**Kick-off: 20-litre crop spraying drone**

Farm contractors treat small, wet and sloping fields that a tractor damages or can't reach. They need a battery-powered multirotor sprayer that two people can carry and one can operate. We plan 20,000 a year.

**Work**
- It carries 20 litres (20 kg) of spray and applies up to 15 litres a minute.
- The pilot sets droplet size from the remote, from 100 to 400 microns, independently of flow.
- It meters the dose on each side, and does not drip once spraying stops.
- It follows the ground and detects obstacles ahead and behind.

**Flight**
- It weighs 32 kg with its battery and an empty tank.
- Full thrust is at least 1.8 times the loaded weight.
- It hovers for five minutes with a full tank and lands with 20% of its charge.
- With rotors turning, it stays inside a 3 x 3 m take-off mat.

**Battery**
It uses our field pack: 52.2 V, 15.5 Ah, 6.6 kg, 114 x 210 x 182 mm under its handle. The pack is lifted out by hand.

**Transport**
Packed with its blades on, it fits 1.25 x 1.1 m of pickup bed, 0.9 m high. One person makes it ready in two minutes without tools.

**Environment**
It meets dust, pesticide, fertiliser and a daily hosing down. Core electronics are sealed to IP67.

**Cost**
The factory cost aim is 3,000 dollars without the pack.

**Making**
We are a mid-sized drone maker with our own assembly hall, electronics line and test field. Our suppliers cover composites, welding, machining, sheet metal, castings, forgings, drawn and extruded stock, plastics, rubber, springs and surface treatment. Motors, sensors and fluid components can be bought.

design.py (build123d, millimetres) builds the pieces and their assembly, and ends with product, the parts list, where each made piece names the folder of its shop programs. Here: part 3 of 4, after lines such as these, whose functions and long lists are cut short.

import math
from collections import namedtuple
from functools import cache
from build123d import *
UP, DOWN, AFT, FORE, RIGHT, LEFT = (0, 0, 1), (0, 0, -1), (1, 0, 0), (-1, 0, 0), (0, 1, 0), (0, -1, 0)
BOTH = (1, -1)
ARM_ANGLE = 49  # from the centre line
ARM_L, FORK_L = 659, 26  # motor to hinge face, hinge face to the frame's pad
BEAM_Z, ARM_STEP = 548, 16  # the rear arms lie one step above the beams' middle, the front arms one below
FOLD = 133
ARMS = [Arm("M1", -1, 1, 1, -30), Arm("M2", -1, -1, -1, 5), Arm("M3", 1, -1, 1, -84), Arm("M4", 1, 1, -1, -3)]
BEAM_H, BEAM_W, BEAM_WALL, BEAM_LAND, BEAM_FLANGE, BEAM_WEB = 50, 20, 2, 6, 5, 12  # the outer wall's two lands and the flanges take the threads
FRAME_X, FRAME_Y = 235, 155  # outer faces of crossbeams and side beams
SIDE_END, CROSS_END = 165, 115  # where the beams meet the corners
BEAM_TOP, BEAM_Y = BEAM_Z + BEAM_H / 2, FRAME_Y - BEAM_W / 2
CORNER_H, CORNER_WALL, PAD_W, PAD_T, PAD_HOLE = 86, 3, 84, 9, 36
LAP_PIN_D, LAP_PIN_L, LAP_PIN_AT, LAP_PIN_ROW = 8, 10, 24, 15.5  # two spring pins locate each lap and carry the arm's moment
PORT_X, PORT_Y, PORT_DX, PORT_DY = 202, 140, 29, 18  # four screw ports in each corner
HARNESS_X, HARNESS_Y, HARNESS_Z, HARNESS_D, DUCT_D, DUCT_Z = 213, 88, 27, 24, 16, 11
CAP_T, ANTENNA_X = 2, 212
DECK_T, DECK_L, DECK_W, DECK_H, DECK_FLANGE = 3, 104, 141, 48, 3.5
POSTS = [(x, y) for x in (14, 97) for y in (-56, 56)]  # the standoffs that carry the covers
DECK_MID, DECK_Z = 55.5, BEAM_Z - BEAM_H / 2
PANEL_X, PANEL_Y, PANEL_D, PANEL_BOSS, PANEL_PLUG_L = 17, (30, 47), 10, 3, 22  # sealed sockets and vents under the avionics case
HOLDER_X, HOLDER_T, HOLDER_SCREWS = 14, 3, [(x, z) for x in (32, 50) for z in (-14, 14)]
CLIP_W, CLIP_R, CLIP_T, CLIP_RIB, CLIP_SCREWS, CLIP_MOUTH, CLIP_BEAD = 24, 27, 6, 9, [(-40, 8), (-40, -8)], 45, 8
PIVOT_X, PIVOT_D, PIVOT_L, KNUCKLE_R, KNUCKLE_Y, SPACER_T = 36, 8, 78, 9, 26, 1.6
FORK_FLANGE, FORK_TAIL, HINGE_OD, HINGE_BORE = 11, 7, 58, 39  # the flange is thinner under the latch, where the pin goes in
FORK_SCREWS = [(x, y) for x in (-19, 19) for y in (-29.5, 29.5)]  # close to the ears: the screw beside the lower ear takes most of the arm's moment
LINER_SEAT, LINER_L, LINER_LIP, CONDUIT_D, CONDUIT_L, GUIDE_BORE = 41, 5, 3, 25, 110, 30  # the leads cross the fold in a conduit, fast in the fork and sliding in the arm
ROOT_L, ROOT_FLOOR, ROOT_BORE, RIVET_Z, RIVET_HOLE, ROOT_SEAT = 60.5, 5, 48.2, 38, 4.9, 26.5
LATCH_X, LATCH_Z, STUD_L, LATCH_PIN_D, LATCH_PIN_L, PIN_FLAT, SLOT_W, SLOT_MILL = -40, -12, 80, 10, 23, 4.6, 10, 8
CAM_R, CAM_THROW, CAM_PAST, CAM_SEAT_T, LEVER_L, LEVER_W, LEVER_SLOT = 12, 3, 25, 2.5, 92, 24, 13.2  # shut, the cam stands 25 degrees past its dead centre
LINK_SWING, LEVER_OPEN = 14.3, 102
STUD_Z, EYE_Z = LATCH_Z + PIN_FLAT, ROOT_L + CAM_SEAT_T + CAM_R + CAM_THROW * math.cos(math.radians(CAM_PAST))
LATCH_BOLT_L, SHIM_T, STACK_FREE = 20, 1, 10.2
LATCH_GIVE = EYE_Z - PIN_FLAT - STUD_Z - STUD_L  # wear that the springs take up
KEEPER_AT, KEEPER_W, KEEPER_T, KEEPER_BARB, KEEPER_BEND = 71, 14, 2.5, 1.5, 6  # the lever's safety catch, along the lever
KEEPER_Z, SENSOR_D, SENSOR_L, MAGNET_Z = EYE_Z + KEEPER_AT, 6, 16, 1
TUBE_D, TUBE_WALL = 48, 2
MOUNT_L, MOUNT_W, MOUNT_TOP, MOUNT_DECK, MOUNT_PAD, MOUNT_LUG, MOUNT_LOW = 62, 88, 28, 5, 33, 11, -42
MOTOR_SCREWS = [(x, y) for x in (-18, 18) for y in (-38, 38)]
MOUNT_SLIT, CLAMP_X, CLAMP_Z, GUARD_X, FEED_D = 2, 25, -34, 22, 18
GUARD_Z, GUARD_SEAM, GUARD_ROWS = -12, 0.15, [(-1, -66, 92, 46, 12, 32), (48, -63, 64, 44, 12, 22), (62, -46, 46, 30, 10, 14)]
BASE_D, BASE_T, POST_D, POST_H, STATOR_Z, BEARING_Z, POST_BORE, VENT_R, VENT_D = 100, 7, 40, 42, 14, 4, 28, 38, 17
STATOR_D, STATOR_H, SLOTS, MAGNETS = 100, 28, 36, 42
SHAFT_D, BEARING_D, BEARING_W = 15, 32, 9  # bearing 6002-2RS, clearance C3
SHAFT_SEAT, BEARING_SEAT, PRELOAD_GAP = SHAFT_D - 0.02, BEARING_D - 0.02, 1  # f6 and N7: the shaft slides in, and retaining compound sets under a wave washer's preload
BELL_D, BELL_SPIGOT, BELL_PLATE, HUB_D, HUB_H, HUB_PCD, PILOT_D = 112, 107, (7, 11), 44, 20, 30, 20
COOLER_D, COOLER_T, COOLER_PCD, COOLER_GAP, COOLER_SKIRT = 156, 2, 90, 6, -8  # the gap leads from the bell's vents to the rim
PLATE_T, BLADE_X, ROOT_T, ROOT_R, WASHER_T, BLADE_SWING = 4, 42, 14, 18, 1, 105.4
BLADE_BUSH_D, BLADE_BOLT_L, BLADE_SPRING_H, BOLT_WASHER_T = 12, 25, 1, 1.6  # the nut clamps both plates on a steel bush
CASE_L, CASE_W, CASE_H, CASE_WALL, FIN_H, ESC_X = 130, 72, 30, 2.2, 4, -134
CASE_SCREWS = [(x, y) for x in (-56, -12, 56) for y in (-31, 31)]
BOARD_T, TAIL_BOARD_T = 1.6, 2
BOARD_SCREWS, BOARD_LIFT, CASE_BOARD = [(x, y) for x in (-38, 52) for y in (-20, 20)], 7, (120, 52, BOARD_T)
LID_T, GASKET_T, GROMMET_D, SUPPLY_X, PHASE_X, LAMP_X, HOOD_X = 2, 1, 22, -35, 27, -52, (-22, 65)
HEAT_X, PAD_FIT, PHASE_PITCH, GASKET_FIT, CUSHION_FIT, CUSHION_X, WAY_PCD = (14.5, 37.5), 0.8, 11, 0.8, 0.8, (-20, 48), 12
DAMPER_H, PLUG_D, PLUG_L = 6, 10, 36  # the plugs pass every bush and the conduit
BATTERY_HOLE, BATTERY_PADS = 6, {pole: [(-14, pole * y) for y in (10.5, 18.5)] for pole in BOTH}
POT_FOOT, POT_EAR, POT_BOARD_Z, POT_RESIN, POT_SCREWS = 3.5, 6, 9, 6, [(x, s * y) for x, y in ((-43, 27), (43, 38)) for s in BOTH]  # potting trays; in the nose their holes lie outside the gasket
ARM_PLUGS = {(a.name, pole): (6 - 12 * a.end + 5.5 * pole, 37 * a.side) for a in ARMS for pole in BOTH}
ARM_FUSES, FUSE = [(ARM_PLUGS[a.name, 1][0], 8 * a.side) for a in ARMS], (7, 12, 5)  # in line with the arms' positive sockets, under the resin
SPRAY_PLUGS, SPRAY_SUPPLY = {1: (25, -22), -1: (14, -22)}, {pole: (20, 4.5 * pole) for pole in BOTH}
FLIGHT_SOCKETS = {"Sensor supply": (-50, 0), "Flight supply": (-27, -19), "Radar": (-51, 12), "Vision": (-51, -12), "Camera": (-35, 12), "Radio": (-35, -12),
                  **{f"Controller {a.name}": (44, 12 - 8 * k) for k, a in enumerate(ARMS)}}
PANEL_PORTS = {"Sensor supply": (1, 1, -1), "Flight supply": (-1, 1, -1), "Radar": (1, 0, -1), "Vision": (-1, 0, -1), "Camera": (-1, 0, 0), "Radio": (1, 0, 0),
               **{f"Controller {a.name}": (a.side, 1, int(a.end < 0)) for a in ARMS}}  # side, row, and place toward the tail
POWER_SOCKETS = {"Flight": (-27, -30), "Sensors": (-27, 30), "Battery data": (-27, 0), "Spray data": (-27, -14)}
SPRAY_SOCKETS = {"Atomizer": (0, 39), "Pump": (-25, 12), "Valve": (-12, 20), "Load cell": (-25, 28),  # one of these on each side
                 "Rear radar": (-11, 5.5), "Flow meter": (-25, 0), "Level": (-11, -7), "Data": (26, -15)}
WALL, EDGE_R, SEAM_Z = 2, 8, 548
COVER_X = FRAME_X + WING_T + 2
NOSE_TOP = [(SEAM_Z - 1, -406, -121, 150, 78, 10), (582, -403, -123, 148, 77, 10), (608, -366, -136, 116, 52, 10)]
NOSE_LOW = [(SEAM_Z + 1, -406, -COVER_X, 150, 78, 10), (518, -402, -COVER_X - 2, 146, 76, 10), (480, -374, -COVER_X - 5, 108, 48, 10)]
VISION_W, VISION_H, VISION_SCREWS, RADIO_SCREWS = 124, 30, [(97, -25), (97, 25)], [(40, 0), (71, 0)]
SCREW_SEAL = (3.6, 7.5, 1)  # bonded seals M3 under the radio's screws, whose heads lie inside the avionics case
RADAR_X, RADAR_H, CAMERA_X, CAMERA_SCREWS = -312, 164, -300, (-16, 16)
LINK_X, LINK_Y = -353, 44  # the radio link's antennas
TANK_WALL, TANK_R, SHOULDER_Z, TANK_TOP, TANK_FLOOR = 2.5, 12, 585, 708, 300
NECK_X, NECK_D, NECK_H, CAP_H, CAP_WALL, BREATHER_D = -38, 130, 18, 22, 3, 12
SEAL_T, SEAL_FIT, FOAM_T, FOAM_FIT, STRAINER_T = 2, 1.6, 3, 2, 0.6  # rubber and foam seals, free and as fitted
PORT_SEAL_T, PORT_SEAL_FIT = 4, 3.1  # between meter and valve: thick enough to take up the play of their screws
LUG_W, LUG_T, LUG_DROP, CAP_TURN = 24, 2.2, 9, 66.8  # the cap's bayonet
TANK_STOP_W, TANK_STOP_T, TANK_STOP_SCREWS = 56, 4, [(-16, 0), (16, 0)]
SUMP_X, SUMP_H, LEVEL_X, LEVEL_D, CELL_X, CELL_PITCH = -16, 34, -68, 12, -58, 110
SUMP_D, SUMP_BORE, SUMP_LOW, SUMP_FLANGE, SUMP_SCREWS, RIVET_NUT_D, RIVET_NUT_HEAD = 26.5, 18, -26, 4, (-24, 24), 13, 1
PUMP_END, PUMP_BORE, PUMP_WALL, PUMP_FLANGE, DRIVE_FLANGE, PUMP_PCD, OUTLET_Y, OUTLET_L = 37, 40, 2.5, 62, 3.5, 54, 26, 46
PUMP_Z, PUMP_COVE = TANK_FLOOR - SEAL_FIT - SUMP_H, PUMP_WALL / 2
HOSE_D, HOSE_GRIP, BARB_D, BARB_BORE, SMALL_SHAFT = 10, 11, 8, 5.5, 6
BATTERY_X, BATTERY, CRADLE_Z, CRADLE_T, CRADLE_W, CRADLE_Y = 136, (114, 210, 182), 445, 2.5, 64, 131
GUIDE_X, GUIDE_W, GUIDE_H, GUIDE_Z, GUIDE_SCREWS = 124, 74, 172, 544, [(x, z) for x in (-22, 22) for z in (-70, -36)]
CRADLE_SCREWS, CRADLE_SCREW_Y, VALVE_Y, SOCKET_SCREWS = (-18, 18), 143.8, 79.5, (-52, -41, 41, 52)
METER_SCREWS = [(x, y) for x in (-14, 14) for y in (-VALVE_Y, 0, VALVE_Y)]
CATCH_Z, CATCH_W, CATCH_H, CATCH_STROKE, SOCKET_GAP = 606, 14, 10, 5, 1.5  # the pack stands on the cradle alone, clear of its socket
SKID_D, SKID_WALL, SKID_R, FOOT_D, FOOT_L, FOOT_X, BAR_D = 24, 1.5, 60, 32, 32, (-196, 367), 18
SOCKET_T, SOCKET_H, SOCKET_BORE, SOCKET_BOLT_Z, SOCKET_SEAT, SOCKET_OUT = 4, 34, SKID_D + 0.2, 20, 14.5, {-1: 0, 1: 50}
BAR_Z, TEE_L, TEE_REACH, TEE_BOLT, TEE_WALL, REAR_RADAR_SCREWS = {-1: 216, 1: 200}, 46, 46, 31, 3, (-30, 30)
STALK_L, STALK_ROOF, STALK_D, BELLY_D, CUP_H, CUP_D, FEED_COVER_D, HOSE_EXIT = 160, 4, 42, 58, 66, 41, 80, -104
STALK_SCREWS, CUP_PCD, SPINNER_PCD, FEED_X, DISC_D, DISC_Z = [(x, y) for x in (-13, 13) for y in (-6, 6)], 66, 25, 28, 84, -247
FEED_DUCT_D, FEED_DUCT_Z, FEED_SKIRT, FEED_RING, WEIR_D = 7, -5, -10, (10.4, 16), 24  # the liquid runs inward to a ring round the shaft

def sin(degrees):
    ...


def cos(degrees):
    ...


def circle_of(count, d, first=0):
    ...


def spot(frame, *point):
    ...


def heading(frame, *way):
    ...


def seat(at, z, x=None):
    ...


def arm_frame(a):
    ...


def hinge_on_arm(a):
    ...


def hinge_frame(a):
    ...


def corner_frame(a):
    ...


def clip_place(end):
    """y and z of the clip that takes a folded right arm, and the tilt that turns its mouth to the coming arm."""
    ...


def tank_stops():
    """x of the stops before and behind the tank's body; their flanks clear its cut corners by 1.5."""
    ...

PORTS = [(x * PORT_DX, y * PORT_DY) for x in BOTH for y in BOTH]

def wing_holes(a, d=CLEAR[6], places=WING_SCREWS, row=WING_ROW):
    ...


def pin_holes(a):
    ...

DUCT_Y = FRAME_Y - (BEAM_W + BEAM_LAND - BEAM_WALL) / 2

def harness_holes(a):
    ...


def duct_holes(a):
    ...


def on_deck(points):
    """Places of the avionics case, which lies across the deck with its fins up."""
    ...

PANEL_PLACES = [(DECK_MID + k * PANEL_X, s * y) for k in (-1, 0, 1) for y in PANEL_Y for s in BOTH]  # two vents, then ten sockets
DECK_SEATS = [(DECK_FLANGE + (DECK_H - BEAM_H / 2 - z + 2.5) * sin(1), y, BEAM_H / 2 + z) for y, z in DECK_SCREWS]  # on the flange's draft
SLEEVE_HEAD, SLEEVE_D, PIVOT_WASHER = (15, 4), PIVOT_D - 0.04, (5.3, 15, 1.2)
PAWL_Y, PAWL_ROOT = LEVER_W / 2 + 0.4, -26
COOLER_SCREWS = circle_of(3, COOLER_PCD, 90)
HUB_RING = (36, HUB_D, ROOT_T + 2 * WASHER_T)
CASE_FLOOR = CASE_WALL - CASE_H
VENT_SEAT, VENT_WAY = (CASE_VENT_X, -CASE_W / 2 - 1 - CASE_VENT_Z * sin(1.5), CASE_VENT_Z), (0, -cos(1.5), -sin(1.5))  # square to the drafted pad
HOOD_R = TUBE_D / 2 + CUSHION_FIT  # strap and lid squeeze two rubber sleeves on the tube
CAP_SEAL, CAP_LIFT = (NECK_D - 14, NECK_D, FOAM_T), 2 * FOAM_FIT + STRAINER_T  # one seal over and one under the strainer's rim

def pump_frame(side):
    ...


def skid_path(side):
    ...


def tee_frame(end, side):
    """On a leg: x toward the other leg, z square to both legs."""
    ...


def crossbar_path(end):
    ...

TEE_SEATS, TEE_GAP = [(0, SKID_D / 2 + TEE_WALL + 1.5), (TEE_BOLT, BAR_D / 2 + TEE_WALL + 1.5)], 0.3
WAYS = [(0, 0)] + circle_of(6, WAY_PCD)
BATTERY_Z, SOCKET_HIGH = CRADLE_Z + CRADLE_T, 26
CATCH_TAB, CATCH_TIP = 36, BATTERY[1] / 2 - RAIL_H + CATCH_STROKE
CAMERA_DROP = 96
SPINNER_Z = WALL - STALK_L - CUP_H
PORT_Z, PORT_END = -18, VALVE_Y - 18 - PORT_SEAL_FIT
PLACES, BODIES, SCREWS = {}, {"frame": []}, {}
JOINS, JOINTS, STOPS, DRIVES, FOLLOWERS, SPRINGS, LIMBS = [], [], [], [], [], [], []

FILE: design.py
HERE, SQUEEZED = Location(), Pos(0, 0, (SEAL_FIT - SEAL_T) / 2)


def place(body, piece, at):
    PLACES.setdefault(piece, []).append(at)
    BODIES.setdefault(body, []).append(name := f"{piece}-{len(PLACES[piece])}")
    return name

class Bench:
    """A list of assembly steps; places and ways are given in its frame."""

    def __init__(self, frame=HERE, body="frame", steps=None):
        self.frame, self.body, self.steps = frame, body, [] if steps is None else steps

    def at(self, frame, body=None):
        return Bench(self.frame * frame, body or self.body, self.steps)

    def aside(self, frame=HERE, body=None):
        return Bench(self.frame * frame, body or self.body)

    def step(self, names, way, travel):
        self.steps.append({"put": names, "from": list(heading(self.frame, way)), "travel": travel})
        return names

    def put(self, piece, at, way, travel):
        return self.several(piece, [at], way, travel)[0]

    def detour(self, *moves):
        """The last step takes several straight moves, from its place outward."""
        self.steps[-1] = {"put": self.steps[-1]["put"], "path": [list(heading(self.frame, move)) for move in moves]}

    def put_by(self, piece, at, *moves):
        name = self.put(piece, at, UP, 0)
        self.detour(*moves)
        return name

    def several(self, piece, places, way, travel):
        return self.step([place(self.body, piece, self.frame * at) for at in places], way, travel)

    def unit(self, fixed, moving, body, at, way, travel, inside=HERE):
        return self.step([place(self.body, fixed, self.frame * at), place(body, moving, self.frame * at * inside)], way, travel)

    def take(self, name, bench, way, travel):
        self.steps.append({"group": name, "steps": bench.steps})
        self.step(["@" + name], way, travel)

    def screws(self, d, length, points, way, kind="Screw", travel=0):
        piece = f"{kind} {'' if kind == 'Tapping screw' else 'M'}{d}x{length}"
        SCREWS[piece] = (kind, d, length)
        return self.several(piece, [seat(p, way) for p in points], way, travel or length + 2)

    def nuts(self, d, points, way):
        return self.several(f"Nut M{d}", [seat(p, way) for p in points], way, 12)

    def hose(self, spigot, tip, way):
        mouth = self.at(seat(tip, way, RIGHT) * Pos(0, 0, -HOSE_GRIP))
        end = mouth.put("Hose end", HERE, UP, HOSE_GRIP + 6)
        JOINS.extend([[end, spigot, "press"], [mouth.put("Hose clip", Pos(0, 0, 1.5), UP, HOSE_GRIP + 6), end, "clamp"]])

    def loose(self, piece, places, how):
        """What is poured, or comes threaded with its lead."""
        names = [place(self.body, piece, self.frame * at) for at in places]
        self.steps.append({"put": names, "in_place": how})
        return names

    def joint(self, kind, name, moves, at, axis, **words):
        JOINTS.append({"name": name, "type": kind, "on": self.body, "moves": moves, "at": list(spot(self.frame, at)), "axis": list(heading(self.frame, axis)), **words})

    def hinge(self, *where, **words):
        self.joint("hinge", *where, **words)


def level(points, z):
    return [(x, y, z) for x, y in points]


def stop(joint, at, *between):
    STOPS.append({"joint": joint, "at": at, "between": list(between)})


def deck_frame(end):
    return seat((end * FRAME_X, 0, DECK_Z), UP, (end, 0, 0))


SIDES, ENDS = {1: "Right", -1: "Left"}, {1: "Rear", -1: "Front"}
CORNER_TOP = CORNER_H / 2 + CAP_T


def fit_lap(b, a, block, beam, way):
    corner = b.at(corner_frame(a))
    pins = corner.several("Lap pin", [seat(h.at, h.along, UP) for h in pin_holes(a) if Vector(h.along) == -Vector(way)], way, LAP_PIN_L + 2)
    JOINS.extend([pin, host, "press"] for pin in pins for host in (block, beam))
    corner.screws(6, 10, [h.at for h in wing_holes(a) if Vector(h.along) == -Vector(way)], way)


def fit_corner(b, a, beam):
    corner = b.at(corner_frame(a))
    bushed = corner.aside()
    block = bushed.put(f"Frame corner {a.name}", HERE, UP, 90)
    for piece, holes in (("Harness bush", harness_holes(a)), ("Duct bush", duct_holes(a))):
        JOINS.extend([bushed.put(piece, seat(h.at, h.along), tuple(-Vector(h.along)), 50), block, "press"] for h in holes)
    corner.take(f"{a.name} corner", bushed, (a.end, a.side, 0), 90)
    fit_lap(b, a, block, beam, (0, a.side, 0))
    return block


def fit_corner_cap(b, a):
    corner = b.at(corner_frame(a))
    cap = corner.aside()
    cap.put("Corner cap", Pos(0, 0, CORNER_TOP - CAP_T / 2) * seat((0, 0, 0), (0, 0, a.end * a.side), (a.end, 0, 0)) * Pos(0, 0, -CAP_T / 2), UP, 20)
    if a.end > 0:
        cap.put("RTK antenna", Pos(ANTENNA_X - PORT_X, 0, CORNER_TOP), UP, 20)
        cap.nuts(8, [(ANTENNA_X - PORT_X, 0, CORNER_H / 2)], DOWN)
    corner.take(f"{a.name} corner cap", cap, UP, 60)
    corner.screws(4, 10, level(PORTS, CORNER_TOP), UP, "Button screw")


def fit_frame(b):
    halves, blocks = {s: b.aside() for s in BOTH}, {}
    for s, half in halves.items():
        beam = half.put(f"{SIDES[s]} side beam", Pos(0, s * BEAM_Y, BEAM_Z), UP, 60)
        blocks.update({a: fit_corner(half, a, beam) for a in ARMS if a.side == s})
    b.take("right side frame", halves[1], UP, 120)
    beams = dict(zip(BOTH, b.several("Crossbeam", [seat((e * (FRAME_X - BEAM_W / 2), 0, BEAM_Z), UP, (e, 0, 0)) for e in BOTH], LEFT, 60)))
    for s in BOTH:
        if s < 0:
            b.take("left side frame", halves[s], LEFT, 60)
        for a in (a for a in ARMS if a.side == s):
            fit_lap(b, a, blocks[a], beams[a.end], (a.end, 0, 0))
    clips = {}
    for s in BOTH:
        b.put(f"{SIDES[s]} arm holder", Pos(HOLDER_X, s * FRAME_Y, BEAM_Z), (0, s, 0), 80)
        b.screws(4, 8, [(x, s * (FRAME_Y + HOLDER_T), BEAM_Z + z) for x, z in HOLDER_SCREWS], (0, s, 0))
        for e in BOTH:
            y, z, tilt = clip_place(e)
            clip = b.at(seat((HOLDER_X, s * y, z), FORE, (0, s * cos(tilt), sin(tilt))))
            clips[e, s] = clip.put(f"{ENDS[e]} arm clip", HERE, UP, 30)
            clip.screws(4, 14, level(CLIP_SCREWS, CLIP_T), UP)
            clip.nuts(4, level(CLIP_SCREWS, -HOLDER_T), DOWN)
        for x in tank_stops():
            block = b.at(seat((x, s * BEAM_Y, BEAM_Z - BEAM_H / 2), DOWN, (s, 0, 0)))
            block.put("Tank stop", HERE, UP, 60)
            block.screws(4, 10, level(TANK_STOP_SCREWS, TANK_STOP_T), UP, travel=60)
    cells = b.several("Load cell", [seat((CELL_X, s * BEAM_Y, BEAM_TOP), UP, (s, 0, 0)) for s in BOTH], UP, 120)
    b.screws(4, 8, [(CELL_X + e * CELL_PITCH / 2, s * BEAM_Y, BEAM_TOP + 3) for e in BOTH for s in BOTH], UP, "Button screw")
    b.put("Battery socket", Pos(FRAME_X, 0, BEAM_TOP), UP, 120)
    b.screws(4, 10, [(FRAME_X - BEAM_W / 2, y, BEAM_TOP + 4) for y in SOCKET_SCREWS], UP)
    return clips, cells


def fit_cradle(b):
    cradle = b.aside(Pos(GUIDE_X, 0, CRADLE_Z))
    cradle.put("Battery cradle", HERE, UP, 150)
    plumbing = cradle.aside()
    meter = plumbing.put("Flow meter", HERE, DOWN, 60)
    for s in BOTH:
        plumbing.put("Port seal", seat((0, s * PORT_END, PORT_Z), (0, s, 0)) * Pos(0, 0, (PORT_SEAL_FIT - PORT_SEAL_T) / 2), (0, s, 0), 15)
        plumbing.hose(meter, (0, s * OUTLET_Y, -50), DOWN)
        plumbing.hose(plumbing.put(f"{SIDES[s]} valve", Pos(0, s * VALVE_Y, 0), (0, s, 0), 20), (34, s * VALVE_Y, PORT_Z), AFT)
    cradle.take("meter and valves", plumbing, DOWN, 70)
    cradle.screws(4, 10, level(METER_SCREWS, CRADLE_T), UP, "Button screw")
    b.take("battery bay", cradle, UP, 320)
    b.screws(4, 8, [(GUIDE_X + x, s * CRADLE_SCREW_Y, BEAM_TOP + CRADLE_T) for x in CRADLE_SCREWS for s in BOTH], UP, "Button screw")
    for s in BOTH:
        guide = b.at(seat((GUIDE_X, s * CRADLE_Y, GUIDE_Z), (0, -s, 0), (s, 0, 0)))
        guide.put("Battery guide", HERE, RIGHT, 250)
        guide.screws(3.5, 13, level(GUIDE_SCREWS, -CRADLE_T), DOWN, "Tapping screw", 60)


def fit_landing_gear(b):
    for a in ARMS:
        socket = b.at(corner_frame(a) * seat((0, 0, -CORNER_H / 2), DOWN, (a.end, 0, 0)))
        casting = socket.put(f"{ENDS[a.end]} leg socket", HERE, UP, 60)
        if a.end > 0:  # for the hose
            JOINS.append([socket.put("Small bush", seat((0, 0, SOCKET_T), DOWN), UP, 60), casting, "press"])
        socket.screws(4, 16, level(PORTS, SOCKET_T), UP, travel=60)
    for s in BOTH:
        path = skid_path(s)
        skid = b.put(f"{SIDES[s]} skid", HERE, DOWN, 120)
        tops = [(x, y, z + SOCKET_T - SOCKET_BOLT_Z) for x, y, z in (path[0], path[-1])]
        b.screws(4, 35, [(x, y + s * SOCKET_SEAT, z) for x, y, z in tops], (0, s, 0))
        b.nuts(4, [(x, y - s * SOCKET_SEAT, z) for x, y, z in tops], (0, -s, 0))
        JOINS.extend([foot, skid, "glue"] for foot in b.several("Skid foot", [seat((x, *path[2][1:]), AFT, RIGHT) for x in FOOT_X], DOWN, 40))
    for e in BOTH:
        tees = [b.at(tee_frame(e, s)) for s in BOTH]
        for tee in tees:
            tee.put("Tee half", Rot(180, 0, 0), DOWN, 30)
        b.put(f"{ENDS[e]} crossbar", HERE, heading(tees[0].frame, UP), 40)
        for tee in tees:
            tee.put("Tee half", HERE, UP, 30)
            for (x, z), length in zip(TEE_SEATS, (40, 35)):
                tee.screws(4, length, [(x, 0, z)], UP)
                tee.nuts(4, [(x, 0, -z)], DOWN)
    x, _, z = crossbar_path(1)[1]
    b.put("Rear radar", Pos(x, 0, z), DOWN, 40)
    b.screws(4, 30, [(x, y, z + BAR_D / 2) for y in REAR_RADAR_SCREWS], UP)


def build_motor(arm, a):
    rotor = f"{a.name} rotor"
    motor = arm.aside(Pos(0, 0, MOUNT_TOP))
    base = motor.put("Motor base", HERE, UP, 50)
    rings = [motor.unit("Bearing outer ring", "Bearing inner ring", rotor, Pos(0, 0, z), way, 20) for z, way in ((BEARING_Z, DOWN), (POST_H - PRELOAD_GAP - BEARING_W, UP))]
    motor.at(HERE, rotor).put("Bearing spring", Pos(0, 0, POST_H - PRELOAD_GAP), UP, 10)
    JOINS.append([motor.put("Small bush", seat((VENT_R, 0, BASE_T), DOWN), UP, 50), base, "press"])
    stator = motor.put("Stator", Pos(0, 0, STATOR_Z), UP, 40)
    spinning = motor.aside(Pos(0, 0, POST_H) * Rot(0, 0, a.azimuth - arm_heading(a)), rotor)
    bell = spinning.put("Motor bell", HERE, UP, 20)
    shaft = spinning.put("Motor shaft", HERE, UP, 65)
    magnets = spinning.put("Magnet ring", Pos(0, 0, -STATOR_H), DOWN, 55)
    motor.take(f"{a.name} bell", spinning, UP, 55)
    clip = motor.at(HERE, rotor).put("Circlip", Pos(0, 0, BEARING_Z - 1), DOWN, 10)
    JOINS.extend([[stator, base, "glue"], [magnets, bell, "glue"], [shaft, bell, "press"], [clip, shaft, "snap"]])
    JOINS.extend(join for outer, inner in rings for join in ([outer, base, "press"], [inner, shaft, "glue"]))
    arm.hinge(rotor, rotor, (0, 0, MOUNT_TOP + POST_H), (0, 0, a.spin))
    DRIVES.append({"joint": rotor, "by": [stator, magnets], "rated": 10, "peak": 18, "speed": 18480})  # 0.16 N m/A at 62 and 112 A; 3,080 rpm bare, about 2,100 with blades at the current limit
    return motor


def arm_heading(a):
    return math.degrees(math.atan2(a.side * sin(ARM_ANGLE), a.end * cos(ARM_ANGLE)))


GASKET_SEAT = Pos(0, 0, (GASKET_FIT - GASKET_T) / 2)
ESC_Z, CASE_BOARD_Z = -HOOD_R - LID_T - GASKET_FIT, CASE_FLOOR + BOARD_LIFT
POLE_WAYS, BUS_WAY, LOCK_WAY = {1: 2, -1: 6}, 1, 4  # through the controller's grommet
LANES = {POLE_WAYS[1]: (5.6, -2), POLE_WAYS[-1]: (-5.6, -2), BUS_WAY: (0, 8), LOCK_WAY: (0, -12)}  # y and z in the arm tube
SUPPLY_PLUG_X, PHASE_PLUG_X, PHASE_LANE_Z = ESC_X + SUPPLY_X - 54, ESC_X + PHASE_X + 46, 11


def fit_speed_controller(arm, a, cushions):
    esc = arm.aside(Pos(ESC_X, 0, ESC_Z))
    case = esc.put("Controller case", HERE, UP, 45)
    JOINS.append([esc.put(f"{ENDS[a.end]} lamp lens", seat((LAMP_X, 0, -CASE_H), DOWN, AFT), DOWN, 15), case, "glue"])
    esc.put("Case vent", seat(VENT_SEAT, VENT_WAY), VENT_WAY, 10)
    JOINS.extend([sheet, case, "glue"] for sheet in esc.several("Thermal pad", [Pos(x, 0, CASE_BOARD_Z - PAD_FIT) for x in HEAT_X], UP, 40))
    esc.put("Controller board", Pos(0, 0, CASE_BOARD_Z), UP, 40)
    esc.screws(3, 6, level(BOARD_SCREWS, CASE_BOARD_Z + BOARD_T), UP)
    esc.put("Case gasket", GASKET_SEAT, UP, 10)
    lid = esc.aside(Pos(0, 0, GASKET_FIT))
    plate = lid.put("Controller lid", HERE, UP, 10)
    JOINS.extend([grommet, plate, "press"] for grommet in lid.several("Grommet", [Pos(SUPPLY_X, 0), Pos(PHASE_X, 0) * Rot(0, 0, 90)], DOWN, 10))
    esc.take(f"{a.name} controller lid", lid, UP, 10)
    for piece, ways in (("Power plug", POLE_WAYS.values()), ("Signal plug", (BUS_WAY, LOCK_WAY))):  # mated outside, then pushed into the tube
        arm.loose(piece, [seat((SUPPLY_PLUG_X, *LANES[way]), AFT) for way in ways], "threaded")
    arm.loose("Power plug", [seat((PHASE_PLUG_X, k * PHASE_PITCH, PHASE_LANE_Z), AFT) for k in (-1, 0, 1)], "threaded")
    arm.take(f"{a.name} speed controller", esc, DOWN, 40)
    top = arm.at(Pos(ESC_X, 0, -HOOD_R))
    strap = top.put("Controller strap", HERE, UP, 130)
    JOINS.extend([strap, cushion, "clamp"] for cushion in cushions)
    top.screws(3, 12, [(x, y, 3) for x, y in CASE_SCREWS if x > HOOD_X[0]], UP)
    top.screws(3, 10, [(x, y, 0) for x, y in CASE_SCREWS if x < HOOD_X[0]], UP)


def fit_atomizer(arm, a, mount):
    spinner, top = f"{a.name} atomizer", arm.at(Pos(0, 0, MOUNT_LOW))
    JOINS.append([top.put("Feed bush", HERE, DOWN, 25), mount, "press"])
    top.put("Atomizer stalk", HERE, DOWN, 40)
    top.screws(3, 12, level(STALK_SCREWS, -STALK_ROOF), DOWN, travel=STALK_L + 15)
    head, floor = top.aside(), -STALK_L - CUP_H
    head.put("Atomizer cup", Pos(0, 0, -STALK_L), UP, 80)
    motor = head.unit("Atomizer motor", "Atomizer shaft", spinner, Pos(0, 0, SPINNER_Z), UP, 95, Pos(0, 0, DISC_Z - SPINNER_Z))
    feed = head.aside(Pos(0, 0, floor))
    cover = feed.put("Feed cover", HERE, UP, 20)
    JOINS.append([feed.put("Duct plug", seat((FEED_COVER_D / 2 - 0.5, 0, FEED_DUCT_Z), FORE), AFT, 10), cover, "press"])
    feed.hose(cover, (FEED_X, 0, 14), UP)
    head.take(f"{a.name} feed cover", feed, DOWN, 35)
    head.screws(3, 10, level(circle_of(4, SPINNER_PCD, 45), floor - 2), DOWN)
    top.take(f"{a.name} atomizer head", head, DOWN, 20)
    top.screws(2.9, 9.5, level(circle_of(3, CUP_PCD, 60), -3 - STALK_L), DOWN, "Tapping screw", 100)
    turning = top.at(Pos(0, 0, DISC_Z), spinner)
    layers = turning.aside()
    JOINS.append([layers.put("Atomizer disc", HERE, UP, 15), layers.put("Disc top", Pos(0, 0, 5), UP, 15), "weld"])
    turning.take(f"{a.name} disc", layers, DOWN, 15)
    turning.put("Disc washer", Pos(0, 0, -0.8), DOWN, 5)
    turning.screws(3, 8, [(0, 0, -0.8)], DOWN)
    top.hinge(spinner, spinner, (0, 0, SPINNER_Z), DOWN)
    DRIVES.append({"joint": spinner, "by": motor, "rated": 0.15, "peak": 0.3, "speed": 96000})  # 16,000 rpm


def build_arm(b, a):
    arm = b.aside(arm_frame(a), f"{a.name} arm")
    end = arm.at(hinge_on_arm(a))
    root = end.put("Arm root", HERE, UP, 70)
    JOINS.append([end.put("Conduit guide", Pos(0, 0, 0.5), DOWN, 15), root, "glue"])
    tube = arm.put(f"Arm tube {a.name}", HERE, AFT, 60)
    for s in BOTH:
        rivet = end.put("Blind rivet", seat((0, s * ROOT_SEAT, RIVET_Z), (0, s, 0)), (0, s, 0), 14)
        JOINS.extend([rivet, host, "crimp"] for host in (root, tube))
    keeper = end.put("Latch keeper", Pos(0, 0, KEEPER_Z - KEEPER_W / 2), UP, ARM_L)
    sensor = end.put("Lock sensor", seat((TUBE_WALL - TUBE_D / 2, 0, KEEPER_Z), FORE), FORE, 30)
    JOINS.extend([[keeper, tube, "glue"], [sensor, keeper, "glue"]])
    LIMBS.append({"name": f"{a.name} latch pawl", "of": keeper, "box": [[-70, 8, -1], [PAWL_ROOT, 20, KEEPER_W + 1]],
                  "at": list(spot(end.frame, PAWL_ROOT, PAWL_Y + KEEPER_T / 2, KEEPER_Z)), "axis": list(heading(end.frame, DOWN)), "range": [0, KEEPER_BEND]})
    cushions = arm.several("Cushion", [seat((ESC_X + x, 0, 0), AFT) for x in CUSHION_X], AFT, 200)
    JOINS.extend([cushion, tube, "press"] for cushion in cushions)
    mount = arm.put("Motor mount", HERE, AFT, 75)
    JOINS.extend([[tube, root, "glue"], [mount, tube, "clamp"]])
    arm.screws(5, 20, [(e * CLAMP_X, MOUNT_LUG, CLAMP_Z) for e in BOTH], RIGHT)
    arm.take(f"{a.name} motor", build_motor(arm, a), UP, 30)
    arm.screws(5, 12, level(MOTOR_SCREWS, MOUNT_TOP - MOUNT_DECK), DOWN)
    fit_speed_controller(arm, a, cushions)
    if a.end > 0:
        fit_atomizer(arm, a, mount)
    for s in BOTH:
        arm.put(f"{SIDES[s]} motor guard", seat((0, 0, GUARD_Z), (0, -s, 0), AFT), (0, -s, 0), 70)
        arm.screws(4, 14, [(e * GUARD_X, -s * (MOUNT_PAD + WALL), 0) for e in BOTH], (0, -s, 0))
    return arm, root, tube


FOLDING_SPLAY, STOWED_SPLAY = {-1: 35, 1: 12}, {-1: 13, 1: 2}  # of the blades against their arm


def unlocked(a, splays=FOLDING_SPLAY):
    """The joints of an arm that is ready to fold: blades together, a little outside the arm, and the latch open."""
    splay = splays[a.end] * a.end * a.side
    return {f"{a.name} rotor": (a.spin * (arm_heading(a) + 90 + splay - a.azimuth)) % 360, f"{a.name} blade 1": 90, f"{a.name} blade 2": -90,
            f"{a.name} latch lever": LEVER_OPEN, f"{a.name} latch link": LINK_SWING}


def fit_arm(b, a, clip):
    fold, link, give, lever, pawl = (f"{a.name} {word}" for word in ("fold", "latch link", "latch spring", "latch lever", "latch pawl"))
    hinge, up = b.at(hinge_frame(a)), a.end * a.side
    fork = hinge.put("Hinge fork", HERE, UP, 60)
    hinge.screws(6, 20, level(FORK_SCREWS, FORK_FLANGE - FORK_L), UP)
    JOINS.append([hinge.put("Conduit collar", seat((0, 0, -0.5), DOWN), UP, 20), fork, "glue"])
    arm, root, tube = build_arm(b, a)
    hinge.take(f"{a.name} arm", arm, UP, 60)
    hinge.several("Hinge spacer", [seat((PIVOT_X, s * KNUCKLE_Y, 0), (0, s, 0)) for s in BOTH], AFT, 25)
    hinge.put("Sleeve nut", seat((PIVOT_X, up * PIVOT_L / 2, 0), (0, up, 0)), (0, up, 0), PIVOT_L + 5)
    hinge.put("Pivot washer", seat((PIVOT_X, -up * PIVOT_L / 2, 0), (0, -up, 0)), (0, -up, 0), 10)
    hinge.screws(5, 8, [(PIVOT_X, -up * (PIVOT_L / 2 + PIVOT_WASHER[2]), 0)], (0, -up, 0), "Button screw")

    cam_seat = hinge.at(HERE, arm.body).put("Cam seat", Pos(0, 0, ROOT_L), UP, 10)
    swing, foot, head = hinge.at(HERE, link), EYE_Z + PIN_FLAT + SHIM_T, STUD_Z + STUD_L + LATCH_BOLT_L
    swing.put("Fork pin", seat((LATCH_X, 0, LATCH_Z), RIGHT, UP), RIGHT, 30)
    latch = swing.aside()
    grip = latch.at(HERE, give)
    lifting = grip.at(seat((LATCH_X, 0, EYE_Z), FORE, UP), lever)
    handle = lifting.put("Latch lever", HERE, UP, 30)
    JOINS.extend([[cam_seat, root, "press"], [lifting.put("Lock magnet", Pos(KEEPER_AT, 0, MAGNET_Z), DOWN, 25), handle, "glue"]])
    pin = grip.put("Lever pin", seat((LATCH_X, 0, EYE_Z), RIGHT, UP), RIGHT, 30)
    _, stack, _ = (bench.put_by(piece, Pos(LATCH_X, 0, z), (0, 0, lift), (30, 0, 0))  # into the lever's open side
                   for bench, piece, z, lift in ((grip, "Latch shim", foot - SHIM_T, 1), (latch, "Latch springs", foot, 1), (latch, "Latch bolt", head, 32)))
    stud = latch.put("Latch stud", Pos(LATCH_X, 0, STUD_Z), DOWN, 25)
    swing.take(f"{a.name} latch", latch, FORE, 40)
    swing.detour((0, 0, 9), (-3, 0, 4), (-40, 0, 0))
    swing.joint("slide", give, give, (LATCH_X, 0, EYE_Z), UP, range=[-LATCH_GIVE, CAM_THROW * (1 - cos(CAM_PAST)) + 0.1])
    FOLLOWERS.append({"joint": give, "between": [handle, cam_seat], "toward": -1})
    SPRINGS.append({"copy": stack, "from": [give, list(spot(swing.frame, LATCH_X, 0, foot))], "to": [link, list(spot(swing.frame, LATCH_X, 0, head))]})
    stop(give, -LATCH_GIVE, pin, stud)

    ahead = next(other for other in ARMS if (other.end, other.side) == (-1, a.side))
    first = {**unlocked(ahead), f"{ahead.name} fold": FOLD} if a.end > 0 else {}  # the front arms fold first
    hinge.hinge(link, link, (LATCH_X, 0, LATCH_Z), LEFT, range=[0, LINK_SWING], after={lever: LEVER_OPEN}, holds_by=[handle, cam_seat])
    grip.hinge(lever, lever, (LATCH_X, 0, EYE_Z), LEFT, range=[0, LEVER_OPEN], after={pawl: KEEPER_BEND}, holds_by=[handle, cam_seat])
    hinge.hinge(fold, arm.body, (PIVOT_X, 0, 0), RIGHT, range=[0, FOLD], after={**first, **unlocked(a)}, holds_by=[handle, cam_seat])
    stop(fold, 0, root, fork)
    stop(fold, FOLD, tube, clip)
    stop(lever, 0, handle, tube)
    stop(lever, LEVER_OPEN, handle, stud)
    stop(link, LINK_SWING, stud, fork)


def fit_rotor(b, a):
    hub = b.at(arm_frame(a) * Pos(0, 0, MOUNT_TOP + POST_H) * Rot(0, 0, a.azimuth - arm_heading(a)), f"{a.name} rotor")
    low, bolts = HUB_H + PLATE_T, [(s * BLADE_X, 0) for s in BOTH]
    high = low + HUB_RING[2]
    hub.put("Cooling cover", Pos(0, 0, BELL_PLATE[1]), UP, 30)
    hub.screws(3, 12, level(COOLER_SCREWS, BELL_PLATE[1] + COOLER_GAP + COOLER_T), UP, "Button screw")
    clamp, piece = hub.aside(), "Counterclockwise blade" if a.spin > 0 else "Clockwise blade"
    clamp.put("Clamp plate", Pos(0, 0, HUB_H), UP, 20)
    ring = clamp.put("Hub ring", Pos(0, 0, low), UP, 20)
    clamp.several("Blade bush", [Pos(p) for p in level(bolts, low)], UP, 20)
    washers = clamp.several("Blade washer", [Pos(p) for p in level(bolts, low)], UP, 20)
    blades = [clamp.at(Rot(0, 0, 180 * k), f"{a.name} blade {k + 1}").put(piece, Pos(BLADE_X, 0, (low + high) / 2), UP, 50) for k in range(2)]
    clamp.several("Blade spring", [Pos(p) for p in level(bolts, high - WASHER_T - BLADE_SPRING_H)], UP, 30)
    clamp.several("Blade washer", [Pos(p) for p in level(bolts, high - WASHER_T)], UP, 30)
    clamp.put("Clamp plate", Pos(0, 0, high), UP, 30)
    clamp.several("Blade bolt", [Pos(p) for p in level(bolts, high + PLATE_T)], UP, 45)
    for piece, z in (("Bolt washer", HUB_H), ("Nut M6", HUB_H - BOLT_WASHER_T)):  # the shoulder passes both plates and ends inside the washer
        clamp.several(piece, [seat(p, DOWN) for p in level(bolts, z)], DOWN, 16)
    hub.take(f"{a.name} propeller", clamp, UP, 30)
    hub.screws(5, 35, level(circle_of(4, HUB_PCD, 45), high + PLATE_T), UP, "Button screw")
    for k, (blade, washer, at) in enumerate(zip(blades, washers, level(bolts, low)), 1):
        name = f"{a.name} blade {k}"
        hub.hinge(name, name, at, UP, range=[-BLADE_SWING, BLADE_SWING], holds_by=[washer, blade])
        for s in BOTH:
            stop(name, s * BLADE_SWING, blade, ring)


AVIONICS = seat((DECK_MID, 0, DECK_T + GASKET_FIT), DOWN, RIGHT)
POST_L = {-1: 80, 1: 90}


def fit_nose_deck(deck):
    deck.put("Radio module", HERE, DOWN, 20)
    deck.several("Screw seal", [Pos(p) for p in level(RADIO_SCREWS, DECK_T)], UP, 12)
    deck.screws(3, 10, level(RADIO_SCREWS, DECK_T + SCREW_SEAL[2]), UP)
    for piece, places in (("Case vent", PANEL_PLACES[:2]), ("Panel socket", PANEL_PLACES[2:])):  # each socket's tail is plugged into the board before the case is shut
        deck.several(piece, [seat(p, DOWN) for p in level(places, -PANEL_BOSS)], DOWN, 10)
    deck.put("Case gasket", AVIONICS * GASKET_SEAT, UP, 90)
    box = deck.aside(AVIONICS)
    box.put("Avionics case", HERE, UP, 45)
    box.several("Board damper", [Pos(p) for p in level(BOARD_SCREWS, CASE_BOARD_Z)], UP, 40)
    box.put("Flight board", Pos(0, 0, CASE_BOARD_Z + DAMPER_H), UP, 40)
    box.screws(3, 5, level(BOARD_SCREWS, CASE_BOARD_Z + DAMPER_H + BOARD_T), UP)
    deck.take("avionics module", box, UP, 90)
    deck.screws(3, 10, level(on_deck(CASE_SCREWS), 0), DOWN, travel=60)
    deck.put("Vision module", HERE, AFT, 40)
    deck.screws(3, 8, level(VISION_SCREWS, DECK_T), UP)


POWER_PLUGS = [*ARM_PLUGS.values(), *SPRAY_PLUGS.values()]


def fit_tail_deck(deck):
    middle = deck.at(Pos(DECK_MID, 0, 0))
    for name, z, way, plugs in (("Power", DECK_T, UP, POWER_PLUGS), ("Spray", 0, DOWN, [])):
        module = middle.aside(seat((0, 0, z), way, AFT))
        tray = module.put("Potting tray", HERE, UP, 30)
        board = module.put(f"{name} board", Pos(0, 0, POT_BOARD_Z), UP, 30)
        if plugs:
            JOINS.extend([socket, board, "solder"] for socket in module.several("Power socket", [Pos(p) for p in level(plugs, POT_BOARD_Z + TAIL_BOARD_T)], UP, 20))
            JOINS.extend([fuse, board, "solder"] for fuse in module.several("Arm fuse", [Pos(p) for p in level(ARM_FUSES, POT_BOARD_Z + TAIL_BOARD_T)], UP, 20))
        resin = module.loose(f"{name} potting", [HERE], "poured")[0]
        JOINS.extend([resin, host, "glue"] for host in (tray, board))
        middle.take(f"{name.lower()} module", module, way, 80)
    middle.screws(4, 25, level(POT_SCREWS, DECK_T + POT_EAR), UP)
    middle.nuts(4, level(POT_SCREWS, -POT_EAR), DOWN)


def fit_body_end(b, end):
    deck, name = b.at(deck_frame(end)), {-1: "Nose", 1: "Tail"}[end]
    deck.put("Deck", HERE, AFT, 60)
    deck.screws(5, 10, DECK_SEATS, AFT)
    tray, floor = b.aside(), NOSE_LOW[-1][0]
    tray.put(f"{name} tray", Pos(0, 0, SEAM_Z), DOWN, 70)
    if end < 0:
        fit_nose_deck(deck)
        tray.several("Link antenna", [seat((LINK_X, s * LINK_Y, floor), DOWN) for s in BOTH], DOWN, 12)
        tray.nuts(8, [(LINK_X, s * LINK_Y, floor + WALL) for s in BOTH], UP)
        gimbal = tray.unit("Camera yoke", "Camera head", "camera", Pos(CAMERA_X, 0, floor), DOWN, 20, Pos(0, 0, -CAMERA_DROP))
        tray.screws(3, 8, [(CAMERA_X, y, floor + WALL) for y in CAMERA_SCREWS], UP)
        b.hinge("camera tilt", "camera", (CAMERA_X, 0, floor - CAMERA_DROP), LEFT, range=[0, 90])
        DRIVES.append({"joint": "camera tilt", "by": gimbal, "rated": 0.05, "peak": 0.1, "speed": 60})
    else:
        fit_tail_deck(deck)
    deck.several(f"{name} post", [Pos(p) for p in level(POSTS, DECK_T)], UP, 90)
    b.take(f"{name.lower()} tray", tray, DOWN, 90)
    deck.screws(4, 14, level(POSTS, -WALL), DOWN, travel=70)
    b.put(f"{name} cover", Pos(0, 0, SEAM_Z), UP, 160)
    top = DECK_T + POST_L[end] + WALL
    if end < 0:
        b.put("Front radar", Pos(RADAR_X, 0, DECK_Z + top), UP, 100)
        deck.screws(4, 14, level(POSTS, top + 3), UP)
    else:
        deck.screws(4, 10, level(POSTS, top), UP, "Button screw")


def fit_pumps(tank):
    pumps = tank.aside(Pos(SUMP_X, 0, PUMP_Z))
    housing = pumps.put("Pump housing", HERE, UP, 70)
    for s in BOTH:
        name, face = f"{SIDES[s].lower()} pump", pumps.at(pump_frame(s) * Pos(0, 0, PUMP_END))
        face.put("Pump O-ring", Pos(0, 0, -0.775), UP, 10)
        head = face.aside()
        drive = head.unit("Pump drive", "Pump rotor", name, HERE, UP, 70)
        wheel = head.at(Pos(0, 0, -1) * Rot(180, 0, 0), name)
        wheel.put("Impeller", HERE, UP, 15)
        wheel.put("Disc washer", Pos(0, 0, 8), UP, 15)
        wheel.screws(3, 6, [(0, 0, 8.8)], UP, travel=15)
        face.take(f"{name} head", head, UP, 20)
        face.screws(2.9, 9.5, level(circle_of(4, PUMP_PCD, 45), DRIVE_FLANGE), UP, "Tapping screw")
        face.hinge(name, name, (0, 0, 0), DOWN)
        pumps.hose(housing, (OUTLET_L, s * OUTLET_Y, 0), AFT)
        DRIVES.append({"joint": name, "by": drive, "rated": 0.06, "peak": 0.1, "speed": 54000})  # 9,000 rpm
    tank.take("pumps", pumps, DOWN, 30)
    sump = tank.at(Pos(SUMP_X, 0, PUMP_Z))
    sump.screws(5, 16, [(x, 0, SUMP_H - SUMP_FLANGE) for x in SUMP_SCREWS], DOWN, travel=70)
    sump.put("Sump seal", Pos(0, 0, SUMP_LOW - SEAL_FIT) * SQUEEZED, DOWN, 20)
    sump.put("Outlet filter", Pos(0, 0, SUMP_LOW - SEAL_FIT), DOWN, 130)


MOUTH_Z = TANK_TOP + NECK_H

def fit_tank(b, cells):
    bench = b.aside()
    tank = bench.put("Tank", Pos(NECK_X, 0, TANK_FLOOR), UP, 450)
    JOINS.append([bench.put("Level sensor", Pos(LEVEL_X, 0, TANK_FLOOR), DOWN, 20), tank, "press"])
    JOINS.extend([nut, tank, "crimp"] for nut in bench.several("Rivet nut", [seat((SUMP_X + x, 0, TANK_FLOOR), DOWN) for x in SUMP_SCREWS], DOWN, 20))
    JOINS.append([bench.put("Tank grommet", Pos(SUMP_X, 0, TANK_FLOOR - SEAL_FIT) * SQUEEZED, DOWN, 20), tank, "press"])
    fit_pumps(bench)
    b.take("spray tank", bench, UP, 560)
    JOINS.extend([tank, cell, "rests"] for cell in cells)
    basket = b.aside(Pos(NECK_X, 0, MOUTH_Z + FOAM_FIT))
    strainer = basket.put("Fill strainer", HERE, UP, 80)
    ring = basket.put("Cap seal", Pos(0, 0, -FOAM_T), DOWN, 80)
    b.take("fill strainer", basket, UP, 120)
    lid = b.aside(Pos(NECK_X, 0, MOUTH_Z + CAP_LIFT), "cap")
    cap = lid.put("Tank cap", HERE, UP, 30)
    seal = lid.put("Cap seal", Pos(0, 0, -FOAM_T), DOWN, 25)
    JOINS.extend([[ring, tank, "rests"], [ring, strainer, "press"], [seal, cap, "press"], [lid.put("Cap vent", HERE, UP, 10), cap, "snap"]])
    b.take("tank cap", lid, UP, 70)
    b.steps[-1]["turn"] = {"at": [NECK_X, 0, MOUTH_Z], "axis": UP, "angle": CAP_TURN - 10}
    b.hinge("cap", "cap", (NECK_X, 0, MOUTH_Z), UP, range=[0, CAP_TURN], holds_by=[seal, strainer])
    for angle in (0, CAP_TURN):
        stop("cap", angle, cap, tank)


def fit_battery(b):
    pack, catches = b.at(HERE, "battery"), {}
    battery = pack.put("Battery", Pos(BATTERY_X, 0, BATTERY_Z), UP, 330)
    for s in BOTH:
        latch = f"{SIDES[s].lower()} battery latch"
        catches[latch] = place(latch, "Battery catch", seat((GUIDE_X, 0, CATCH_Z), UP, (s, 0, 0)))
        pack.joint("slide", latch, latch, (GUIDE_X, s * CATCH_TAB, CATCH_Z), (0, -s, 0), range=[0, CATCH_STROKE])
    b.steps[-1]["put"] = [battery, *catches.values()]
    b.joint("slide", "battery", "battery", (GUIDE_X, 0, BEAM_Z), UP, range=[0, 200], comes_out=True, after=dict.fromkeys(catches, CATCH_STROKE),
            holds_by="hand")  # unlatched, it is lifted by its handle and falls back into its socket
    stop("battery", 0, battery, "Battery cradle-1")


def assemble():
    b = Bench()
    clips, cells = fit_frame(b)
    fit_cradle(b)
    for a in ARMS:
        fit_arm(b, a, clips[a.end, a.side])
        fit_corner_cap(b, a)
    for end in BOTH:
        fit_body_end(b, end)
    fit_landing_gear(b)
    fit_tank(b, cells)
    fit_battery(b)
    for a in ARMS:
        fit_rotor(b, a)
    return b.steps


# ---------------------------------------------------------------- cables and hoses

RED, DARK, SIGNAL, HOSE = "red rubber", "black rubber", "grey rubber", "#ece8c4 plastic"


def on(frame, *points, body="frame"):
    return [(body, spot(frame, p)) for p in points]


def cable(d, finish, corners):
    """A cable along straights, with an arc of a good three diameters at each corner."""
    bodies, points = zip(*corners)
    ways = [(b - a).normalized() for a, b in zip(points, points[1:])]
    halves = [0] + [math.radians(a.get_angle(b)) / 2 for a, b in zip(ways, ways[1:])] + [0]
    cuts = [max(3.4 * d * math.tan(h), 2) if h else 0 for h in halves]
    room = [min(1, (b - a).length / (s + t + 0.01)) for a, b, s, t in zip(points, points[1:], cuts, cuts[1:])]
    through = [(bodies[0], points[0], ways[0])]
    for k in range(1, len(points) - 1):
        cut = cuts[k] * min(room[k - 1], room[k])
        through += [(bodies[k], points[k] - ways[k - 1] * cut, ways[k - 1]), (bodies[k], points[k] + ways[k] * cut, ways[k])]
    through.append((bodies[-1], points[-1], ways[-1]))
    apart = [p for k, p in enumerate(through) if k == 0 or (p[1] - through[k - 1][1]).length > 0.5]
    return {"d": d, "finish": finish, "through": [[body, list(at), list(way)] for body, at, way in apart]}


BOARD_TOP = ESC_Z + CASE_BOARD_Z + BOARD_T
POWER_Z, SPRAY_Z = DECK_Z + DECK_T + POT_BOARD_Z + TAIL_BOARD_T, DECK_Z - POT_BOARD_Z - TAIL_BOARD_T
BOARDS_X, LEAD_Z = FRAME_X + DECK_MID, SPRAY_Z - 28  # the leads run below the spray board's plugs
NOSE_LEAD_Z = NOSE_LOW[-1][0] + WALL + 3
HOLE_Z = {e: BEAM_Z + e * (ARM_STEP + HARNESS_Z) for e in BOTH}


def through_hinge(a, x, y):
    frame = hinge_frame(a)
    return on(frame, (x, y, -FORK_L - 20), (x, y, -12)) + on(frame, (x, y, 22), (x, y, CONDUIT_L + 5), body=f"{a.name} arm")


def slack(a, angle):
    """Loose turns behind the conduit give the 84 mm that it slides out in the fold; it pushes them back as the arm is spread."""
    turns = [(15 * cos(angle + 45 * k), 15 * sin(angle + 45 * k), CONDUIT_L + 30 + 11.5 * k) for k in range(20)]
    return on(hinge_frame(a), *turns, body=f"{a.name} arm")


def to_controller(a, way):
    (dx, y), lane = WAYS[way], LANES[way]
    x = ESC_X + SUPPLY_X + dx
    return on(arm_frame(a), (SUPPLY_PLUG_X - 12, *lane), (x, *lane), (x, y, ESC_Z), (x, y, BOARD_TOP), body=f"{a.name} arm")


def into_corner(end, side, out, z):
    return on(HERE, *((end * (HARNESS_X + out), side * y, z) for y in (HARNESS_Y + out, CROSS_END + 11)))


def from_power_board(x, y, dx, dz, rise=PLUG_L):
    z, side = HOLE_Z[1] + dz, 1 if y > 0 else -1
    return on(Pos(BOARDS_X, 0), (x, y, POWER_Z + rise), (x, y, z), (x - 4, side * (HARNESS_Y + dx), z)) + into_corner(1, side, dx, z)


def from_panel(port, z=NOSE_LEAD_Z, start=DECK_Z - PANEL_BOSS - PANEL_PLUG_L):
    """From one of the sockets under the nose deck."""
    side, row, k = PANEL_PORTS[port]
    return on(Pos(k * PANEL_X - BOARDS_X, side * PANEL_Y[row]), (0, 0, start), (0, 0, z))


def socket_tail(port, lift):
    """Inside the avionics case, from a panel socket to its header on the flight board."""
    header, floor = spot(deck_frame(-1) * AVIONICS, *FLIGHT_SOCKETS[port], CASE_BOARD_Z + DAMPER_H + BOARD_T), DECK_Z + DECK_T
    return cable(1.2, SIGNAL, from_panel(port, floor + lift, floor) + on(HERE, (header.X, header.Y, floor + lift), tuple(header)))


def from_flight_board(port, dx, dz):
    (side, _, k), z = PANEL_PORTS[port], HOLE_Z[-1] + dz
    return (from_panel(port) + on(HERE, (k * PANEL_X - BOARDS_X, side * 70, NOSE_LEAD_Z + 3), (k * 8 + 12 - BOARDS_X, side * (HARNESS_Y - dx), z))
            + into_corner(-1, side, -dx, z))


def from_spray_board(socket, side=1):
    x, y = SPRAY_SOCKETS[socket]
    return on(HERE, (BOARDS_X + x, side * y, SPRAY_Z), (BOARDS_X + x, side * y, LEAD_Z), (COVER_X, side * y, LEAD_Z))


def between_boards(upper, lower, rise):
    """From the power board round the deck's edge to the spray board."""
    (x0, y0), (x1, y1), high = upper, lower, POWER_Z + PLUG_L + 11
    return on(Pos(BOARDS_X, 0), (x0, y0, POWER_Z + rise), (x0, y0, high), (x0 + 5, -76, high - 8), (x1, -76, LEAD_Z), (x1, y1, LEAD_Z), (x1, y1, SPRAY_Z))


def along_beam(side, dz, dy=0):
    return on(HERE, *((e * (SIDE_END + 16), side * (DUCT_Y + dy), BEAM_Z + dz) for e in BOTH))


def arm_cables(a):
    frame, body, s, front = arm_frame(a), f"{a.name} arm", a.side, a.end < 0
    yield cable(CONDUIT_D, DARK, on(hinge_frame(a), (0, 0, -12)) + on(hinge_frame(a), (0, 0, CONDUIT_L), body=body))  # slit corrugated nylon, 20 bore
    for pole, finish in ((1, RED), (-1, DARK)):
        start = from_power_board(*ARM_PLUGS[a.name, pole], 3 * pole, 3 + 3 * a.end) + along_beam(s, DUCT_Z + 3 * pole) * front
        yield cable(5, finish, start + through_hinge(a, 5, 2.7 * pole) + slack(a, 40 * pole) + to_controller(a, POLE_WAYS[pole]))
    run = along_beam(s, -DUCT_Z + 3)[::-1] * (not front)
    yield cable(3, SIGNAL, from_flight_board(f"Controller {a.name}", 2 * a.end, 3) + run + through_hinge(a, 1, 7.5) + slack(a, 90) + to_controller(a, BUS_WAY))
    wall = TUBE_WALL + 1 - TUBE_D / 2
    yield cable(1.6, SIGNAL, on(hinge_frame(a), (wall - 0.2, 0, KEEPER_Z), (wall, 0, KEEPER_Z + 220), body=body) + to_controller(a, LOCK_WAY))
    for k in (-1, 0, 1):
        x, y, z, riser = ESC_X + PHASE_X, k * WAY_PCD / 2, PHASE_LANE_Z, (VENT_R + 3 - 4.6 * abs(k), 2.7 * k)
        yield cable(5, DARK, on(frame, (x, PHASE_PITCH * k, BOARD_TOP), (x, y, ESC_Z - 6), (x, y, z), (PHASE_PLUG_X - 6, PHASE_PITCH * k, z), (PHASE_PLUG_X + PLUG_L + 24, PHASE_PITCH * k, z),
                                (*riser, z), (*riser, MOUNT_TOP + STATOR_Z - 5), body=body))
    if not front:
        z = HOLE_Z[1]
        start = from_spray_board("Atomizer", s)[:2] + on(HERE, (BOARDS_X, s * 74, LEAD_Z), (BOARDS_X - 10, s * (HARNESS_Y + 8), z)) + into_corner(1, s, 8, z)
        yield cable(4, DARK, start + through_hinge(a, 1, -7.4) + slack(a, -90)
                    + on(frame, (-235, 14 * s, 0), (-60, 14 * s, 0), (-5.4, 0, 0), (-5.4, 0, MOUNT_LOW + SPINNER_Z + 46), body=body))
        low = CRADLE_Z - 18
        start = on(HERE, (GUIDE_X + 34, s * VALVE_Y, low), (PORT_X - 16, s * VALVE_Y, low), (PORT_X, s * PORT_Y, low + 40), (PORT_X, s * PORT_Y, BEAM_Z + ARM_STEP - 6))
        out = MOUNT_LOW + HOSE_EXIT
        loop = [(-235, -16 * s, 0), (-70, -16 * s, 0), (2, 0, 0), (2, 0, out + 21), (52, 0, out - 34), (52, 0, out - 62), (FEED_X, 0, out - 96), (FEED_X, 0, MOUNT_LOW - STALK_L - CUP_H + 14)]
        yield cable(HOSE_D, HOSE, start + through_hinge(a, -4.5, 0)[1:] + slack(a, 190) + on(frame, *loop, body=body))


def harness():
    cables = [c for a in ARMS for c in arm_cables(a)] + [socket_tail(port, 4.2 + 1.3 * (k % 3)) for k, port in enumerate(PANEL_PORTS)]
    behind, under, radio = FRAME_X - 26, CRADLE_Z - 74, DECK_Z - 10
    for s, finish in ((1, RED), (-1, DARK)):
        cables += [
            *(cable(7.5, finish, on(HERE, (FRAME_X + 2, y, BEAM_TOP + 12), (BOARDS_X + x, y, BEAM_TOP + 12), (BOARDS_X + x, y, POWER_Z))) for x, y in BATTERY_PADS[s]),
            cable(2, DARK, on(HERE, (ANTENNA_X, s * PORT_Y, BEAM_Z + ARM_STEP + CORNER_TOP - 10), (ANTENNA_X, s * PORT_Y, BEAM_Z - 14)) + along_beam(s, -DUCT_Z - 3, 2.5)
                  + into_corner(-1, s, -5, HOLE_Z[-1])[::-1] + on(HERE, (12 - BOARDS_X, s * (HARNESS_Y - 5), HOLE_Z[-1]), (PANEL_X / 2 - BOARDS_X, s * 62, radio), (PANEL_X / 2 - BOARDS_X, s * 20, radio))),
            cable(2, DARK, on(HERE, (LINK_X, s * LINK_Y, NOSE_LOW[-1][0] + 8), (LINK_X, s * LINK_Y, radio - 5), (-335, s * 14, radio - 5), (-25 - BOARDS_X, s * 14, radio - 3))),
            cable(4, DARK, from_power_board(*POWER_SOCKETS["Sensors" if s > 0 else "Flight"], -6, -3, 0) + along_beam(s, -DUCT_Z - 2, -2)
                  + from_flight_board("Sensor supply" if s > 0 else "Flight supply", -5, -4)[::-1]),
            cable(3, finish, between_boards(SPRAY_PLUGS[s], SPRAY_SUPPLY[s], PLUG_L)),
            cable(HOSE_D, DARK, on(HERE, (SUMP_X + OUTLET_L, s * OUTLET_Y, PUMP_Z), (SUMP_X + OUTLET_L + 26, s * OUTLET_Y, PUMP_Z), (76, s * OUTLET_Y, 326),
                                   (GUIDE_X, s * OUTLET_Y, CRADLE_Z - 72), (GUIDE_X, s * OUTLET_Y, CRADLE_Z - 50))),
            cable(4, DARK, from_spray_board("Pump", s) + on(HERE, (behind, s * 12, LEAD_Z), (behind, s * 40, under + 10), (84, s * 44, under - 20), (40, s * 76, PUMP_Z), (SUMP_X + 23, s * 76, PUMP_Z))),
            cable(3, DARK, from_spray_board("Valve", s) + on(HERE, (behind, s * 20, LEAD_Z), (behind, s * 54, under + 24), (170, s * VALVE_Y, under + 24), (GUIDE_X + 17, s * VALVE_Y, under + 24))),
            cable(2, SIGNAL, from_spray_board("Load cell", s) + on(HERE, (behind, s * 28, LEAD_Z), (behind - 8, s * 108, 500), (165, s * 142, 490), (82, s * 142, 490), (82, s * 128, 505),
                                                         (82, s * 128, BEAM_TOP + 7), (60, s * BEAM_Y, BEAM_TOP + 7), (CELL_X + CELL_PITCH / 2 - 8, s * BEAM_Y, BEAM_TOP + 7)))]
    radar_x, _, radar_z = crossbar_path(1)[1]
    nose, data_x = NOSE_TOP[-1][0], BOARDS_X + POWER_SOCKETS["Battery data"][0]
    return cables + [
        cable(3, SIGNAL, on(HERE, (FRAME_X + 2, 0, BEAM_TOP + 12), (data_x, 0, BEAM_TOP + 12), (data_x, 0, POWER_Z))),
        cable(3, SIGNAL, between_boards(POWER_SOCKETS["Spray data"], SPRAY_SOCKETS["Data"], 0)),
        cable(3, SIGNAL, from_spray_board("Flow meter") + on(HERE, (behind, 0, LEAD_Z), (behind, 0, CRADLE_Z - 18), (GUIDE_X + 24, 0, CRADLE_Z - 18))),
        cable(2, SIGNAL, from_spray_board("Level") + on(HERE, (behind + 6, -5, LEAD_Z), (behind + 6, -5, under), (84, -10, under - 30), (30, -22, TANK_FLOOR - 8),
                                                  (LEVEL_X + 14, -22, TANK_FLOOR - 8), (LEVEL_X, -16, TANK_FLOOR - 24), (LEVEL_X, 0, TANK_FLOOR - 24), (LEVEL_X, 0, TANK_FLOOR - 12))),
        cable(4, DARK, from_spray_board("Rear radar") + on(HERE, (behind + 12, 5, LEAD_Z), (behind + 12, 20, 476), (256, 124, 450), (radar_x - 26, 168, radar_z + 50),
                                                (radar_x - 26, 120, radar_z - 76), (radar_x - 26, 55, radar_z - 76))),
        cable(4, DARK, on(HERE, (RADAR_X, 0, nose), (RADAR_X, 0, nose - 24), (RADAR_X, 82, nose - 24), (-322, 82, DECK_Z - 14), (-320, 38, NOSE_LEAD_Z)) + from_panel("Radar")[::-1]),
        cable(3, SIGNAL, on(HERE, (NOSE_TOP[0][1] + 30, -35, SEAM_Z), (-346, -35, SEAM_Z), (-346, -35, DECK_Z - 16), (-330, -32, NOSE_LEAD_Z)) + from_panel("Vision")[::-1]),
        cable(3, SIGNAL, on(HERE, (NOSE_TOP[0][1] + 30, 35, SEAM_Z), (-346, 35, SEAM_Z), (-346, 35, radio), (-340, 6, radio), (-25 - BOARDS_X, 6, radio))),
        cable(2, SIGNAL, on(HERE, (CAMERA_X, -2, NOSE_LOW[-1][0]), (CAMERA_X, -2, NOSE_LEAD_Z + 4)) + from_panel("Camera", NOSE_LEAD_Z + 4)[::-1]),
        cable(2, SIGNAL, on(HERE, (CAMERA_X, 3, NOSE_LOW[-1][0]), (CAMERA_X, 3, DECK_Z - 18))),
        cable(2, SIGNAL, on(HERE, (-BOARDS_X, 9, DECK_Z - 18), (-BOARDS_X, 9, NOSE_LEAD_Z + 4)) + from_panel("Radio", NOSE_LEAD_Z + 4)[::-1])]


# ---------------------------------------------------------------- the product

PALE, STALK_GREY, MID_GREY, BLACK = "#e2e6e6 plastic", "#c2c6c8 plastic", "#85898c plastic", "#232527 plastic"
PALE_METAL, FRAME_GREY, DARK_METAL = "#d6dadb anodised", "#b4b8ba anodised", "#2c2e30 anodised"
PALE_PAINT, DARK_PAINT = "#d6dadb paint", "#2c2e30 paint"
MOTOR = "frameless brushless outrunner motor 100 x 28, 59 rpm/V, 52 V 4600 W, wound stator and magnet ring"
SPINNER = "sealed brushless motor 34 x 46 with driver, 52 V 300 W, 16000 rpm"
PUMP = "magnetic pump drive with brushless motor, driver and closed shell, 52 V 60 W, 9000 rpm"
CAMERA = "pilot camera with tilt servo and video output, 12 V 3 W"
PACK = "lithium battery 14S, 52.2 V 15.5 Ah, with protection, thermistors, fuse, main switch and two sprung catches"
STANDARD = {"Screw": "ISO4762 M", "Button screw": "ISO7380 M", "Tapping screw": "TAPPING "}


def made(folder, material, finish, **words):
    return {"folder": folder, "material": material, "finish": finish, **words}


def bought(sold_as, finish, grams, **words):
    return {"bought": sold_as, "finish": finish, "grams": grams, **words}
